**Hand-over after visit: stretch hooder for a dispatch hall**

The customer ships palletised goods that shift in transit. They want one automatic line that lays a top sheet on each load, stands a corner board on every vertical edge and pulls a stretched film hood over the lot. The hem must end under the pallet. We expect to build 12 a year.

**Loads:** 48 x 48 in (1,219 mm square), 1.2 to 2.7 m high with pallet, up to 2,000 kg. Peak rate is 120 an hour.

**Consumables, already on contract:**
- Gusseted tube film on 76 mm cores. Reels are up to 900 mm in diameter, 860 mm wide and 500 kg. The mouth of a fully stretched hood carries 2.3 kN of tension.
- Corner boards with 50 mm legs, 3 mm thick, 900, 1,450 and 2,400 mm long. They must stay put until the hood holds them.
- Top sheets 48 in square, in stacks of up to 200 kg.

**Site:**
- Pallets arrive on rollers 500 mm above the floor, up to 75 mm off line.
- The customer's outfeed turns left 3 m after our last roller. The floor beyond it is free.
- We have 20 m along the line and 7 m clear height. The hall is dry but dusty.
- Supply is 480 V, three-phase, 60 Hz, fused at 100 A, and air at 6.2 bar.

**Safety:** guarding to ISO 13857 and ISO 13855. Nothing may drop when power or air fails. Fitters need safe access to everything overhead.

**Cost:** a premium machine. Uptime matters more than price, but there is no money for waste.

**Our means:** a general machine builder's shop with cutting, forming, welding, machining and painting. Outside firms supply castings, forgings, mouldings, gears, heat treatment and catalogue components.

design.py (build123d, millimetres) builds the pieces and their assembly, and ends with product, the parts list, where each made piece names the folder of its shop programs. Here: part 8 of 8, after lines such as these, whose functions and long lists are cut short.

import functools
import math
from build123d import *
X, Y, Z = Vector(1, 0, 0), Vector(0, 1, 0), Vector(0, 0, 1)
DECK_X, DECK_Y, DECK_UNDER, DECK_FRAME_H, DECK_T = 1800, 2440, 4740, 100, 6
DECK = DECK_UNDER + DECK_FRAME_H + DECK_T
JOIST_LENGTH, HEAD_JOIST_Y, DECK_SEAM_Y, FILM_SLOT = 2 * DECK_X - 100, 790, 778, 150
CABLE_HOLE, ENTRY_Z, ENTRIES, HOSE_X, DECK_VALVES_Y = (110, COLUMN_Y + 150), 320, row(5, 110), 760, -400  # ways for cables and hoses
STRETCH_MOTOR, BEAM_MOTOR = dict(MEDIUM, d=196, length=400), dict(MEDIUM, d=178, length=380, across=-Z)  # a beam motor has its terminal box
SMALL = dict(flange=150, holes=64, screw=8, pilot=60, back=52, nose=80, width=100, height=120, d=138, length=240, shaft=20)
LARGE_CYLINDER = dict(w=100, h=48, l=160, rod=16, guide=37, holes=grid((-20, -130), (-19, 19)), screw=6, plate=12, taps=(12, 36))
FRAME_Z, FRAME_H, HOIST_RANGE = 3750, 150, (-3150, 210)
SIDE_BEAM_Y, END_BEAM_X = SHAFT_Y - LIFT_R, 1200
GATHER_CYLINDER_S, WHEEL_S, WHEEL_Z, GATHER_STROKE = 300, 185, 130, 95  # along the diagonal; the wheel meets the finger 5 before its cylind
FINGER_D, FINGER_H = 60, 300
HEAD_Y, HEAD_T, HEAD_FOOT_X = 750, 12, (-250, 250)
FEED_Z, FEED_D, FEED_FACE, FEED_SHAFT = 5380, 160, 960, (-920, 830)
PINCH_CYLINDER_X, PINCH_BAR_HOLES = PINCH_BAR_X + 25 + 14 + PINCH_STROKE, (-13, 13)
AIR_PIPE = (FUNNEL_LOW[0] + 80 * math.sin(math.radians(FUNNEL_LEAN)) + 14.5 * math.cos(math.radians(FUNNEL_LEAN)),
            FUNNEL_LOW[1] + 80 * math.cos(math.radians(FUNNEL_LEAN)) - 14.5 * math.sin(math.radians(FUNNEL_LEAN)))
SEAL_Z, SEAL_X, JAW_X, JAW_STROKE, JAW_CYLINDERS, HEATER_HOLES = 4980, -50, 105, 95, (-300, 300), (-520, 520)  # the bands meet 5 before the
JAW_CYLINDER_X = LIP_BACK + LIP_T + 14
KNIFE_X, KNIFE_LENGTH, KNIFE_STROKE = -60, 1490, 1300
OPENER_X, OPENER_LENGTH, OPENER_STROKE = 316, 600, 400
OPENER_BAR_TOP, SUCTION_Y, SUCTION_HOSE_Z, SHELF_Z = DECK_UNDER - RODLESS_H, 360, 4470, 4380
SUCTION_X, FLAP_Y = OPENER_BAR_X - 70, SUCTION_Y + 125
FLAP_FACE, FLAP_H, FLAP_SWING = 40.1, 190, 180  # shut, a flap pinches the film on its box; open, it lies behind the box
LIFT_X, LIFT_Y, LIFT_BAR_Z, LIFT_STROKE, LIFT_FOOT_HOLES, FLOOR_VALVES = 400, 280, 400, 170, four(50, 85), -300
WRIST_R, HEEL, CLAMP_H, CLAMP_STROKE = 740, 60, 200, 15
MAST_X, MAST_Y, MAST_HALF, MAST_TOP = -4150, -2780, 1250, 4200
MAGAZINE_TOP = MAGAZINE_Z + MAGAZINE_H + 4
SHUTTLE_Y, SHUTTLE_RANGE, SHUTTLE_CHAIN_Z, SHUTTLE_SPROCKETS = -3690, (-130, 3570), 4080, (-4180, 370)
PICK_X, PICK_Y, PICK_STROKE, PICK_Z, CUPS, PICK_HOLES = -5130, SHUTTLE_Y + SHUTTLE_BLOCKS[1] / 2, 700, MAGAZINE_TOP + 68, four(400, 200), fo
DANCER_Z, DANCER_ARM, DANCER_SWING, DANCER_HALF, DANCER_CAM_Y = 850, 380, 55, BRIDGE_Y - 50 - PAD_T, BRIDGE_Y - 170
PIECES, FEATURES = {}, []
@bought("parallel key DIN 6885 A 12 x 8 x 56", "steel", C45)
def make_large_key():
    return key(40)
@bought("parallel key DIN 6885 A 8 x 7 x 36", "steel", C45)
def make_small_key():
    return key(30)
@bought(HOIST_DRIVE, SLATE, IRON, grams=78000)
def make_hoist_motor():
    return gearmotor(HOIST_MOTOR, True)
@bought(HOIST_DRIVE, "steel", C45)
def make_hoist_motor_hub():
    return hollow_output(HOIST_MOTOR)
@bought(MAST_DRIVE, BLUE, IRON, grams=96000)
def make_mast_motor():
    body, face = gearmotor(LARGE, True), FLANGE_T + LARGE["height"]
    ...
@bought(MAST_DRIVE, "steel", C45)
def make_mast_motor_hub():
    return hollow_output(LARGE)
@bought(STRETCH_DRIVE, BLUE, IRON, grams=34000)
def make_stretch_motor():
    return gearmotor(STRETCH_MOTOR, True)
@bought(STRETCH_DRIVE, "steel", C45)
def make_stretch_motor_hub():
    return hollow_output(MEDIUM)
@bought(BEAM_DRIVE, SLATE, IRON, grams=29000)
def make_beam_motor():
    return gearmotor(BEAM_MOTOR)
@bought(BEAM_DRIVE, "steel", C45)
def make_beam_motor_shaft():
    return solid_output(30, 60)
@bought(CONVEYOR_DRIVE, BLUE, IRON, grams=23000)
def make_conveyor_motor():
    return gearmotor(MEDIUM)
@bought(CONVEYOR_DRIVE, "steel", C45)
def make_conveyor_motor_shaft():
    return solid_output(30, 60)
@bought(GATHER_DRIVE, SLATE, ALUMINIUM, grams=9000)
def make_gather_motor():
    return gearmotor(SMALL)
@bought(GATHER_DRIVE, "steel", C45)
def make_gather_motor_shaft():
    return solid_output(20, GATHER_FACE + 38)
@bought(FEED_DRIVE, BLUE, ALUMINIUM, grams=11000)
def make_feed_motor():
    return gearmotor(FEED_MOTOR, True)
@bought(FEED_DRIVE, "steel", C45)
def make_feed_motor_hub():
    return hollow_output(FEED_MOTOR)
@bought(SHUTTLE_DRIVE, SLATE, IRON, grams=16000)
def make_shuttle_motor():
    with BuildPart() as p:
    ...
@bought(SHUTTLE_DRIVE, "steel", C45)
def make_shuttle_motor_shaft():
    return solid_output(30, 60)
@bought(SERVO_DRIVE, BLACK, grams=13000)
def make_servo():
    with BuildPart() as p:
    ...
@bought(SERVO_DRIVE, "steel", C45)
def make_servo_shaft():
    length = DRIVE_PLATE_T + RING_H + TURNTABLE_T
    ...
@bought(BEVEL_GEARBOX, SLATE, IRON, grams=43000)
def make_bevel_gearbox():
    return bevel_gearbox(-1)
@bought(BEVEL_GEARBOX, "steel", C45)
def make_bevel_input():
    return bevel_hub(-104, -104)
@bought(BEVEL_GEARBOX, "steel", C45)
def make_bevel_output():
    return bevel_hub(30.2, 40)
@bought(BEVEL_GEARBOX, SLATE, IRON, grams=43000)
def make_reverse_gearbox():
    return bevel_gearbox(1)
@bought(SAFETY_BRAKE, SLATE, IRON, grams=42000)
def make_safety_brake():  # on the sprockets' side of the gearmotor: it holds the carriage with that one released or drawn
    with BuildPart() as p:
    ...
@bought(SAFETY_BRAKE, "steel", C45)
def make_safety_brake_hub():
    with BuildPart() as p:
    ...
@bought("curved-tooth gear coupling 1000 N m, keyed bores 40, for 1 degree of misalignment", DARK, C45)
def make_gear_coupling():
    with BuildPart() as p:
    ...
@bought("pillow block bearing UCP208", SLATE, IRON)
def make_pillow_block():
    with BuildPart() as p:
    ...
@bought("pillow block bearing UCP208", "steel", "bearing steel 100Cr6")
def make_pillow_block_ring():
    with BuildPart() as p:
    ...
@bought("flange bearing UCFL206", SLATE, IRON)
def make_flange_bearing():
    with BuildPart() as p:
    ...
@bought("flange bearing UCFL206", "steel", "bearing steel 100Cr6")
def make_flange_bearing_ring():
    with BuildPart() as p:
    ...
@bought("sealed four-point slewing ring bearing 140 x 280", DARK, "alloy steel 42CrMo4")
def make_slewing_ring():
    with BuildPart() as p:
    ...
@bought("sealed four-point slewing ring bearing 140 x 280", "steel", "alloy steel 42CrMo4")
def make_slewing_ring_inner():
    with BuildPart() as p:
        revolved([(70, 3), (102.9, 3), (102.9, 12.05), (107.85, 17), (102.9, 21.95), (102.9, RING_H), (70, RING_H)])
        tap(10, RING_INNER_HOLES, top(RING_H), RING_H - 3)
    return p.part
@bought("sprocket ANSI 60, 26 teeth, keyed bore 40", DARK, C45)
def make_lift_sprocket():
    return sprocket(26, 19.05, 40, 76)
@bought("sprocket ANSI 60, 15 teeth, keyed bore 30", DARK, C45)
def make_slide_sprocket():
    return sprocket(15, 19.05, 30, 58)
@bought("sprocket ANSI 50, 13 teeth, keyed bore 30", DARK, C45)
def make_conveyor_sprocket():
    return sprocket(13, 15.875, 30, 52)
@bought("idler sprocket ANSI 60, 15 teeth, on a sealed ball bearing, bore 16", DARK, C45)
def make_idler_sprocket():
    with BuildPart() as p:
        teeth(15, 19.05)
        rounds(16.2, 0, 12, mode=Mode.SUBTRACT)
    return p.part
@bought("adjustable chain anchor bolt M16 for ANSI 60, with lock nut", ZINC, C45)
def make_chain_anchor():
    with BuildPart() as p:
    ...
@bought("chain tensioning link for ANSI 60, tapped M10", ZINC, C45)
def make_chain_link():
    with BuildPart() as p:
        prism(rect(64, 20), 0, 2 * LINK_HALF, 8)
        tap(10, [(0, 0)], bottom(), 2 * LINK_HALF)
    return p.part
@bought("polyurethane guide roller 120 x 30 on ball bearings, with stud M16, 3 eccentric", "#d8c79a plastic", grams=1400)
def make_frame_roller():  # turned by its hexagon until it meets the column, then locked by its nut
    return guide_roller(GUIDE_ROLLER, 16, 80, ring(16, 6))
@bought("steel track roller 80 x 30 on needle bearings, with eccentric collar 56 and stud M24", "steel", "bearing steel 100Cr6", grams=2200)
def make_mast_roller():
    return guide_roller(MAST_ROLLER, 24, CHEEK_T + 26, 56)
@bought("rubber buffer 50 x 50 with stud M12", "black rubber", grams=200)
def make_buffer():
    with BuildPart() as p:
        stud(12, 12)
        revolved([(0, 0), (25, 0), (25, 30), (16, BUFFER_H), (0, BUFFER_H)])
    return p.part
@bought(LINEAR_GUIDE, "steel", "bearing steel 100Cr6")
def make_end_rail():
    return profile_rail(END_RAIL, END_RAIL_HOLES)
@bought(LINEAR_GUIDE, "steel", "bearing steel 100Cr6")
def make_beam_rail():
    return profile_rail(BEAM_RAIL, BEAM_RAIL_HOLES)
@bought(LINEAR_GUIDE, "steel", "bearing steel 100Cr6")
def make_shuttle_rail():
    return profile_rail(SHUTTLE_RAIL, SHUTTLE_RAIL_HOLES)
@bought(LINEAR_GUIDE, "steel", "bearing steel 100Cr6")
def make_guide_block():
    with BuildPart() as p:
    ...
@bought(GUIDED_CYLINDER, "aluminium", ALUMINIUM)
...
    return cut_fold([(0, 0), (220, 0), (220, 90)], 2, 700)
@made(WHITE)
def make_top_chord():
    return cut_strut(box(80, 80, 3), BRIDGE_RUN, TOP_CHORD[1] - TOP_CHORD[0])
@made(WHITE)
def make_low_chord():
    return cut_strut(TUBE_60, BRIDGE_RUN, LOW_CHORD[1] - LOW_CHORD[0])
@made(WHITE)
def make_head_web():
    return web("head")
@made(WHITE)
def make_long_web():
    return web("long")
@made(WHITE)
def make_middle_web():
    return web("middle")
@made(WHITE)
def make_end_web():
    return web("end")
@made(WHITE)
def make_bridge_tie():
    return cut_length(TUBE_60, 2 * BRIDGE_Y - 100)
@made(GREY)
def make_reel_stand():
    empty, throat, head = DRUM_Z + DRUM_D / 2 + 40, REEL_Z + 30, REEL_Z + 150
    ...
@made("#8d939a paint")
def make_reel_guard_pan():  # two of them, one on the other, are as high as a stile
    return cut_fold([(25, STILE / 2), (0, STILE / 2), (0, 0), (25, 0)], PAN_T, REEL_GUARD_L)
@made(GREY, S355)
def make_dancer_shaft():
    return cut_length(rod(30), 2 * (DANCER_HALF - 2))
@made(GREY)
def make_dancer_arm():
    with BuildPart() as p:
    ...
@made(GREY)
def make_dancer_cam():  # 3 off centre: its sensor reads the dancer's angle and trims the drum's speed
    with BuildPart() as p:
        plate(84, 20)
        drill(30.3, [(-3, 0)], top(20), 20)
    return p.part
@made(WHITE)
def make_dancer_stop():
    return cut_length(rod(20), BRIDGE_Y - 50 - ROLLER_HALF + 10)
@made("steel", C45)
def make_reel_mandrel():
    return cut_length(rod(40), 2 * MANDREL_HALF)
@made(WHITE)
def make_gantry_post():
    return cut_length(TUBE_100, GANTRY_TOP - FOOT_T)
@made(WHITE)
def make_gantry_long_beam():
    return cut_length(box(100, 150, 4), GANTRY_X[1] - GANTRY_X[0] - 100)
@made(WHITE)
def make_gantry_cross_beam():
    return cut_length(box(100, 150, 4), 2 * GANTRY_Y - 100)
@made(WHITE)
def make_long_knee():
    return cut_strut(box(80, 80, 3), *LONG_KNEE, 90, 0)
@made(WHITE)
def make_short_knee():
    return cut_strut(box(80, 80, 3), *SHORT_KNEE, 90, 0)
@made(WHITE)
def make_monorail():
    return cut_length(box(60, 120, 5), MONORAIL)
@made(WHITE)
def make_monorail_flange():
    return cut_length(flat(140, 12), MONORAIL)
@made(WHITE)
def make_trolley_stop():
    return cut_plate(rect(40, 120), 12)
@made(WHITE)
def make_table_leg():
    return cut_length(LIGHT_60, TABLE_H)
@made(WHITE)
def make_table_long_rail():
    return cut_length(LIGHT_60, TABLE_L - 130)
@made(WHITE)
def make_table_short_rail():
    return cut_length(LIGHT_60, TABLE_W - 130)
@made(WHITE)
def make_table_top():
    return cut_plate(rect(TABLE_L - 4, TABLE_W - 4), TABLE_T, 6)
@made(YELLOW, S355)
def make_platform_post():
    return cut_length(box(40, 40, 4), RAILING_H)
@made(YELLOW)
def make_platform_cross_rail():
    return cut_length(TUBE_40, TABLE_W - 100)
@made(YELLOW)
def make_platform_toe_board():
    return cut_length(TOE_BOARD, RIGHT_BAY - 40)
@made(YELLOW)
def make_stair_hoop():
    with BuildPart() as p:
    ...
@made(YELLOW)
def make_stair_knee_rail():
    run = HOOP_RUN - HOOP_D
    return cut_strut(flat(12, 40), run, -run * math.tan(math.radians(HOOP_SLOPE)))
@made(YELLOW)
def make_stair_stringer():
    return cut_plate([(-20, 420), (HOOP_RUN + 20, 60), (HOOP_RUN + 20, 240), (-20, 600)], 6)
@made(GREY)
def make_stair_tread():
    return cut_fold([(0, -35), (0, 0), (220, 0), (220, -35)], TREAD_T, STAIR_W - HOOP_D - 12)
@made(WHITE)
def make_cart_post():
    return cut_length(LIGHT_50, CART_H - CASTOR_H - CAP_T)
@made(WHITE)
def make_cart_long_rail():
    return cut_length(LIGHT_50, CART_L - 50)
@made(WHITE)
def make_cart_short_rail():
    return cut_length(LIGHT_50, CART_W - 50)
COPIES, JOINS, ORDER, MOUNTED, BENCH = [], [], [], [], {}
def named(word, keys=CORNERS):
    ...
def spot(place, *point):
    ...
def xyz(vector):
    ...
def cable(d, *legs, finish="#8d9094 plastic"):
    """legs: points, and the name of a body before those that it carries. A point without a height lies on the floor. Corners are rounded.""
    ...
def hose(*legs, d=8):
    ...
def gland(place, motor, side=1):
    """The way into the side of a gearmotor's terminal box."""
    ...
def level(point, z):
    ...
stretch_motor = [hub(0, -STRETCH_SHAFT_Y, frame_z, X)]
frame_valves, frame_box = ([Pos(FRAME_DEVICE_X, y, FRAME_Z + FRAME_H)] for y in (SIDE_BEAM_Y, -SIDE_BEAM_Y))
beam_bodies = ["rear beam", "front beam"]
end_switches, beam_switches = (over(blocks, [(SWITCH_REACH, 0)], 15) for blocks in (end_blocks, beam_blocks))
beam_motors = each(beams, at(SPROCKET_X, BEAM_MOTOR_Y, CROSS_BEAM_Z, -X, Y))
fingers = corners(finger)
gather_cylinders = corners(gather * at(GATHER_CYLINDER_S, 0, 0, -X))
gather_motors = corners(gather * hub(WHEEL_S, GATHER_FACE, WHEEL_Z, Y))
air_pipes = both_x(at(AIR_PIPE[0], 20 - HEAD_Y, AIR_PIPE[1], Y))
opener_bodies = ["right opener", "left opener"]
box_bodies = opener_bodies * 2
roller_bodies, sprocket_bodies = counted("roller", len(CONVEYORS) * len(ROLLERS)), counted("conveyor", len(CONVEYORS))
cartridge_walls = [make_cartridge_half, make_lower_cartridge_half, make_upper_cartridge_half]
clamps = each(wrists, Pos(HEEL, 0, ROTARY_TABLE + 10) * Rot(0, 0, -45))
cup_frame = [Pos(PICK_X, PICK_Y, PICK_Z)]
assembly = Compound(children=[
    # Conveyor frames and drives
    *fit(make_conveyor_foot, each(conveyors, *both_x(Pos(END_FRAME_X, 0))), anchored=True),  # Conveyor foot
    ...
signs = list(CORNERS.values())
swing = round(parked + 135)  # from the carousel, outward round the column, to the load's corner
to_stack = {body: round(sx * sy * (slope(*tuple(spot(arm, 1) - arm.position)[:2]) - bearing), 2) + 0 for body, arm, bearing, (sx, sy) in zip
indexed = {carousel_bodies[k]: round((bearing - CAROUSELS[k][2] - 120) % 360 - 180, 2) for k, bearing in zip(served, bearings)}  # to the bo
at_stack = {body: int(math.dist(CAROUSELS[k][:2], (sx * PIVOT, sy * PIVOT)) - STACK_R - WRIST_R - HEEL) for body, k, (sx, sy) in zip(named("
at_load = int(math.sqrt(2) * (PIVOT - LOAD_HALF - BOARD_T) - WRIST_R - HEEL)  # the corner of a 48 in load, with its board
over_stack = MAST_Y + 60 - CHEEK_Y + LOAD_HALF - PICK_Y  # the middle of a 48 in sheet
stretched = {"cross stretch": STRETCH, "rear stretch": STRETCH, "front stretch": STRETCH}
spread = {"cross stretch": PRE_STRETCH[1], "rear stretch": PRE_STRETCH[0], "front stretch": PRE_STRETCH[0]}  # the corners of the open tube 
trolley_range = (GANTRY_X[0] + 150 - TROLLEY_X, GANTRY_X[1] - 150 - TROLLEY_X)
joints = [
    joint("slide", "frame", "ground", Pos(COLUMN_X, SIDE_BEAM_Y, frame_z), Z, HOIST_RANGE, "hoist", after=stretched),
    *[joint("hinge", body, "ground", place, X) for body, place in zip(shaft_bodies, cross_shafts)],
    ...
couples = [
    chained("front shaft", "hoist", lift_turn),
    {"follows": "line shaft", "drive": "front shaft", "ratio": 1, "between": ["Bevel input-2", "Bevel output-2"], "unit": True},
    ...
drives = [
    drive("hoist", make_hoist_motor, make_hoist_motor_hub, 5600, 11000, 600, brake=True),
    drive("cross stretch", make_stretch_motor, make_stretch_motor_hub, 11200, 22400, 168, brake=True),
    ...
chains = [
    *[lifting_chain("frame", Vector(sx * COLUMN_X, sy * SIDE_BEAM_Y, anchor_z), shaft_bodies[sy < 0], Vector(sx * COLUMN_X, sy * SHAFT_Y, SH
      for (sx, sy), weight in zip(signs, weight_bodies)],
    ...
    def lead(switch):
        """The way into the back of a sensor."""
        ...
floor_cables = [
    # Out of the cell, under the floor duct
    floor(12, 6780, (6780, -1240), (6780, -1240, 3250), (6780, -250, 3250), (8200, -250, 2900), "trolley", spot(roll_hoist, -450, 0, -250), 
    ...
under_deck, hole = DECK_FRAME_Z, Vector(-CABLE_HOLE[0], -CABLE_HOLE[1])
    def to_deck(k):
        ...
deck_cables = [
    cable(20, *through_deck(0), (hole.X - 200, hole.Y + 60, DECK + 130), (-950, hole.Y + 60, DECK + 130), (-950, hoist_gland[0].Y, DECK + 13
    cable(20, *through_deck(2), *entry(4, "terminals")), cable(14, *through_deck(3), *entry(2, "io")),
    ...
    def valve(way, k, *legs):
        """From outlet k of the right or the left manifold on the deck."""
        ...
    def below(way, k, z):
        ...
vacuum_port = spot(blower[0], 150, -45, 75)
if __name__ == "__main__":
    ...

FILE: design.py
    deck_hoses = [
        *[valve(1, k, (480, y, DECK + 220), (480, y, SEAL_Z), (JAW_CYLINDER_X + LARGE_CYLINDER["l"], y, SEAL_Z)) for k, y in enumerate(JAW_CYLINDERS)],
        *[valve(1, 7, (560, y, DECK + 220), (560, y, FEED_Z), (PINCH_CYLINDER_X + LARGE_CYLINDER["l"], y, FEED_Z)) for y in JAW_CYLINDERS],
        valve(-1, 7, (-200, -690, DECK + 220), (-200, -690, SEAL_Z + 45), (KNIFE_X - 22, -690, SEAL_Z + 45)),
        *[valve(way, 4, (way * 400, 140 - HEAD_Y, 5260), (way * AIR_PIPE[0], 140 - HEAD_Y, 5260), (way * AIR_PIPE[0], 140 - HEAD_Y, AIR_PIPE[1] + 12)) for way in (1, -1)],
        *[valve(sx, 2 + (sy > 0), *below(sx, 3 * (sy < 0), DECK_UNDER - 25), (sx * 680, sy * HEAD_JOIST_Y, DECK_UNDER - 25), (sx * (OPENER_X + OPENER_LENGTH / 2 - 25), sy * HEAD_JOIST_Y, DECK_UNDER - 25)) for sx, sy in signs],
        *[valve(sx, 5 + (sy > 0), *below(sx, 1 + (sy < 0), SHELF_Z + 30), body, (sx * 620, sy * FLAP_Y, SHELF_Z - 30), (sx * (SUCTION_X + 38), sy * FLAP_Y, SHELF_Z - 30)) for (sx, sy), body in zip(signs, box_bodies)],
        *[cable(28, vacuum_port, vacuum_port + X * 170, *[(-480, 1000, DECK + 95), (HOSE_X, 1000, DECK + 95)] * (sx > 0), *[(-480, 15 * sy, DECK + 160)] * (sx < 0), (sx * HOSE_X, 15 * sy, DECK + 160),
                (sx * HOSE_X, 15 * sy, SUCTION_HOSE_Z), body, (sx * (SUCTION_X + 220), sy * SUCTION_Y, SUCTION_HOSE_Z), (sx * (SUCTION_X + 38), sy * SUCTION_Y, SUCTION_HOSE_Z), finish="black rubber")
          for (sx, sy), body in zip(signs, box_bodies)],
    ]

    # To the stretch frame, in an energy chain that hangs in the front portal, and on to its slides
    frame_top = FRAME_Z + FRAME_H

    def hanging(u):
        x, y = CABLE_HOLE[0] + 30, -SIDE_BEAM_Y - 100
        return [(x + u, y - 25, DECK_UNDER - 40), (x + u, y - 25, 4500), (x + u, y, 4350), (x + u, y, 2100 + u), (720 - u, y, 2100 + u), "frame", (720 - u, y, FRAME_Z - 200), (720 - u, y, frame_top + 45)]

    def to_frame(d, k, u):
        """Unbroken from the connector box to its own side of the frame's terminal box."""
        points, x = to_deck(k), CABLE_HOLE[0] + 30 + u
        return cable(d, *points, (x, points[-1][1], under_deck), (x, -SIDE_BEAM_Y - 135, under_deck), *hanging(u),
                     (720 - u, -SIDE_BEAM_Y + 2 * u, frame_top + 45), spot(frame_box[0], 200, 2 * u, 45), finish="black rubber")

    def from_box(u):
        return ["frame", spot(frame_box[0], u, 0, 90), spot(frame_box[0], u, 0, 190)]

    def round_frame(x, sy, k):
        """Along the top of the frame to x on the front or the rear side."""
        z = frame_top + 190
        return [(END_BEAM_X - 20 + 13 * k, -1250, z), (END_BEAM_X - 20 + 13 * k, 1250, z), (x, 1250, z)] if sy > 0 else [(-200, -1440, z + 15 * k)] * (x < 0) + [(x, -1200, z + 15 * k)]

    frame_cables = [
        cable(64, *hanging(0), finish="black plastic"),  # energy chain
        to_frame(26, 1, -14), to_frame(18, 6, 14),
        cable(6, *from_box(120), (END_BEAM_X + 120, -1250, frame_top + 190), (END_BEAM_X + 120, end_switches[0].position.Y, frame_top + 190), *lead(end_switches[0])),
        cable(6, *from_box(140), (END_BEAM_X + 130, -1250, frame_top + 190), (END_BEAM_X + 130, end_switches[1].position.Y, frame_top + 190), *lead(end_switches[1])),
        *[cable(6, *from_box(160 + 8 * k), *round_frame(switch.position.X, way, 0), body, level(lead(switch)[0], FRAME_Z + 60), *lead(switch))
          for k, (switch, body, way) in enumerate(zip(beam_switches, [body for body in beam_bodies for _ in range(2)], (1, 1, -1, -1)))],
        hose((HOSE_X - 40, DECK_VALVES_Y - 40, DECK + 40), (HOSE_X - 40, -1000, DECK + 40), (300, -1600, DECK + 40), (CABLE_HOLE[0], -CABLE_HOLE[1], DECK + 110), (CABLE_HOLE[0], -CABLE_HOLE[1], under_deck),
             (CABLE_HOLE[0] + 30, -SIDE_BEAM_Y - 135, under_deck), *hanging(0), (720, -SIDE_BEAM_Y - 100, frame_top + 220), (720, -1250, frame_top + 220),
             *round_frame(640, 1, 4), (640, SIDE_BEAM_Y, frame_top + 45), spot(frame_valves[0], 100, 0, 45), d=12),
        cable(7, *from_box(80), *round_frame(600, 1, 3), (600, SIDE_BEAM_Y - 25, frame_top + 45), spot(frame_valves[0], 100, -25, 45)),
        cable(12, *from_box(-80), *gland(stretch_motor[0], STRETCH_MOTOR), finish="black rubber"),
        *[cable(12, *from_box(40 * sy), *round_frame(sy * 800, sy, 0), body, level((way := gland(motor, BEAM_MOTOR))[0], frame_top), *way, finish="black rubber")
          for motor, body, sy in zip(beam_motors, beam_bodies, (1, -1))],
        *[cable(10, *from_box(15 * sy + 7 * sx), *round_frame(sx * 560, sy, 1 + (sx > 0)), body, *gland(motor, SMALL, -sx * sy), finish="black rubber")
          for motor, body, (sx, sy) in zip(gather_motors, named("gather slide"), signs)],
        *[hose("frame", spot(frame_valves[0], 22 * k - 33, -8, 90), spot(frame_valves[0], 22 * k - 33, -8, 260), *[(END_BEAM_X, 1200, frame_top + 260), (END_BEAM_X, -1100, frame_top + 260)] * (sy < 0),
               (sx * 700, sy * 1000, frame_top + 260), body, spot(cylinder, -80, 0, 400), spot(cylinder, -80, 0, LARGE_CYLINDER["h"]), d=6)
          for k, (cylinder, body, (sx, sy)) in enumerate(zip(gather_cylinders, named("finger"), signs))],
    ]

    def all_of(word, value):
        return dict.fromkeys(named(word), value)

    product = {
        "name": "Automatic pallet stretch hooder with corner board applicator",
        "yearly": 12,

        "pieces": PIECES,
        "bodies": {body: [c["name"] for c in COPIES if c["body"] == body] for body in dict.fromkeys(c["body"] for c in COPIES)},
        "joins": JOINS,
        "joints": joints,
        "couples": couples,
        "drives": drives,
        "stops": [{"joint": "trolley", "at": limit, "between": ["Roll hoist-1", f"Trolley stop-{k + 1}"]} for k, limit in enumerate(trolley_range)]
                 + [{"joint": "dancer", "at": limit, "between": ["Dancer arm-1", f"Dancer stop-{k + 1}"]} for k, limit in enumerate((0, 2 * DANCER_SWING))],
        "tools": [*[{"on": f"Finger-{k + 1}", "at": xyz(spot(place, 0, 0, FINGER_H)), "payload_kg": 5} for k, place in enumerate(fingers)],
                  *[{"on": f"Clamp vee-{k + 1}", "at": xyz(spot(place, 0, 0, CLAMP_H / 2)), "payload_kg": 1} for k, place in enumerate(clamps)],
                  {"on": "Cup frame-1", "at": xyz(cup_frame[0].position), "payload_kg": 3},
                  {"on": "Magazine deck-1", "at": [PICK_X, MAST_Y, MAGAZINE_TOP], "payload_kg": 200},
                  {"on": "Lift bar-1", "at": [0, 0, LIFT_BAR_Z + 80], "payload_kg": 2000}],
        # Supply, from the floor cabinet (left out; isolator, 100 A fuses, drives, PLC and safety controller) to the connector box:
        #   480 V 3 ph, 86 A at full load. Each motor has a drive of its own; a hybrid cable holds its power, earth, brake and screened signal pairs.
        #     Hoist 7 A (14 peak): riser cable 1. Mast 7 A, 5 conveyors 1.6 A, 9 servos 2 A, 4 boom servos 1 A, power pack 5 A, drum motor 1.6 A, roll hoist 3 A: floor cables.
        #     Shuttle 1.6 A: floor cable and the mast's energy chain.
        #     Stretch 4.3 A, 2 beams 3 A, 4 gather wheels 1 A: riser cable 2 (screened, 34 x 1.5 mm2: 28 power and earth, 6 brake), energy chain, 36 power poles on the frame.
        #     Their 14 protector and 18 encoder cores, 18 of 6 limit switches and 5 of the frame's valves: riser cable 7 (30 screened pairs), energy chain, 64 signal poles.
        #     Film feed 1 A, blower 3 A, seal controller 5 A, 24 V supply 1 A: riser cable 3, 22 of the 48 deck terminals; the last two through 10 A fuses.
        #   48 V 42 A: seal controller, transformer, two leads to each seal band.
        #   24 V 10 A: deck supply, remote I/O (riser cable 4, network), deck valves, reed switches, ladder gate's switch, deck stop button, stack light, the hoist's safety brake (5 A).
        #   24 V 20 A from the cabinet: floor, frame and shuttle valves, lift valve, proximity switches, both height sensors, dancer sensor, light curtains,
        #     seven gate and door switches, stop buttons, horn, the mast's safety brake (5 A): floor and riser cables.
        #     The magazine's four switches and its height sensor end in its terminal box, whose trunk cable goes on to the shuttle's valves.
        #   Earth: in each motor cable, and leads of their own to tower, mast, gantry and the deck box's door.
        #   Air 6.2 bar: five valve manifolds (floor, two on the deck, frame, shuttle); the blower draws on the suction boxes. Each cylinder's twin hose is drawn as one
        #   Oil 80 bar: power pack, one hose, the valve block on the lift cylinder.
        #   A stop button, gate switch or light curtain takes the torque off all drives, drops the brake and seal contactors and opens the air dump valves.
        #     Ladder and deck lie behind two interlocked gates. The reel's door unlocks once the drum stands, and keeps it off.
        "cables": chains + floor_cables + deck_cables + deck_hoses + frame_cables,
        "order": ORDER,
        "show": [
            {"move": {**dict.fromkeys(sprocket_bodies, 360), "feed roller": 720, "unwinder": 720, "dancer": DANCER_SWING, **all_of("flap", FLAP_SWING),
                      **indexed, **to_stack, **all_of("clamp", CLAMP_STROKE), "shuttle": over_stack, **spread}, "seconds": 0.7},
            {"move": {**at_stack, **dict.fromkeys(opener_bodies, OPENER_STROKE)}, "seconds": 0.4},
            {"move": {**all_of("clamp", 0), "pick": PICK_STROKE}, "seconds": 0.3},  # each clamp shuts on a board
            {"move": {**all_of("boom", 0), **dict.fromkeys(opener_bodies, 0), **all_of("flap", 0), "shuttle": SHUTTLE_RANGE[1]}, "seconds": 0.5},
            {"move": {**all_of("arm", swing), "hoist": HOIST_RANGE[1] - 5, "magazine": -900}, "seconds": 0.6},  # the fingers rise into the open tube
            {"move": {**all_of("gather slide", GATHER_STROKE), **all_of("gather wheel", 720), "feed roller": 1200, "unwinder": 1200, "pick": 0}, "seconds": 0.4},
            {"move": {**all_of("boom", at_load), "jaw": JAW_STROKE, "hoist": 0}, "seconds": 0.4},
            {"move": {"knife": KNIFE_STROKE, **stretched, "pick": PICK_STROKE}, "seconds": 0.5},
            {"move": {"hoist": -2150, **all_of("gather wheel", 360), "jaw": 0, "knife": 0}, "seconds": 0.7},  # the arms hold the boards until the hood grips their upper 500
            {"move": all_of("clamp", CLAMP_STROKE), "seconds": 0.2},
            {"move": {**all_of("boom", 0), "shuttle": 0}, "seconds": 0.3},
            {"move": {**all_of("arm", 0), "lift": LIFT_STROKE, "magazine": 0, **dict.fromkeys(indexed, 0), "carousel 3": 120}, "seconds": 0.6},
            {"move": {"hoist": HOIST_RANGE[0] + 400, **all_of("gather wheel", 0), **all_of("wrist", 90)}, "seconds": 0.4},
            {"move": {"hoist": 0, "lift": 0, "pick": 0, **all_of("gather slide", 0), **all_of("wrist", 0)}, "seconds": 0.7},
        ],
        "stands": False,
        "mounted": MOUNTED,
        "carries": [{"on": ["Lift bar-1", "Lift bar-2"], "newtons": 20000}, {"on": ["Magazine deck-1"], "newtons": 2000}],
        "spec": {
            "grams": 12_600_000,
            "volts": 480,
            "flows": [{"of": "air", "bar": 6.2, "in": xyz(spot(pipe_place, 120, 0, 11)), "out": xyz(spot(pipe_place, HEAD_Y - 20, 0, -11))} for pipe_place in air_pipes],
        },
    }
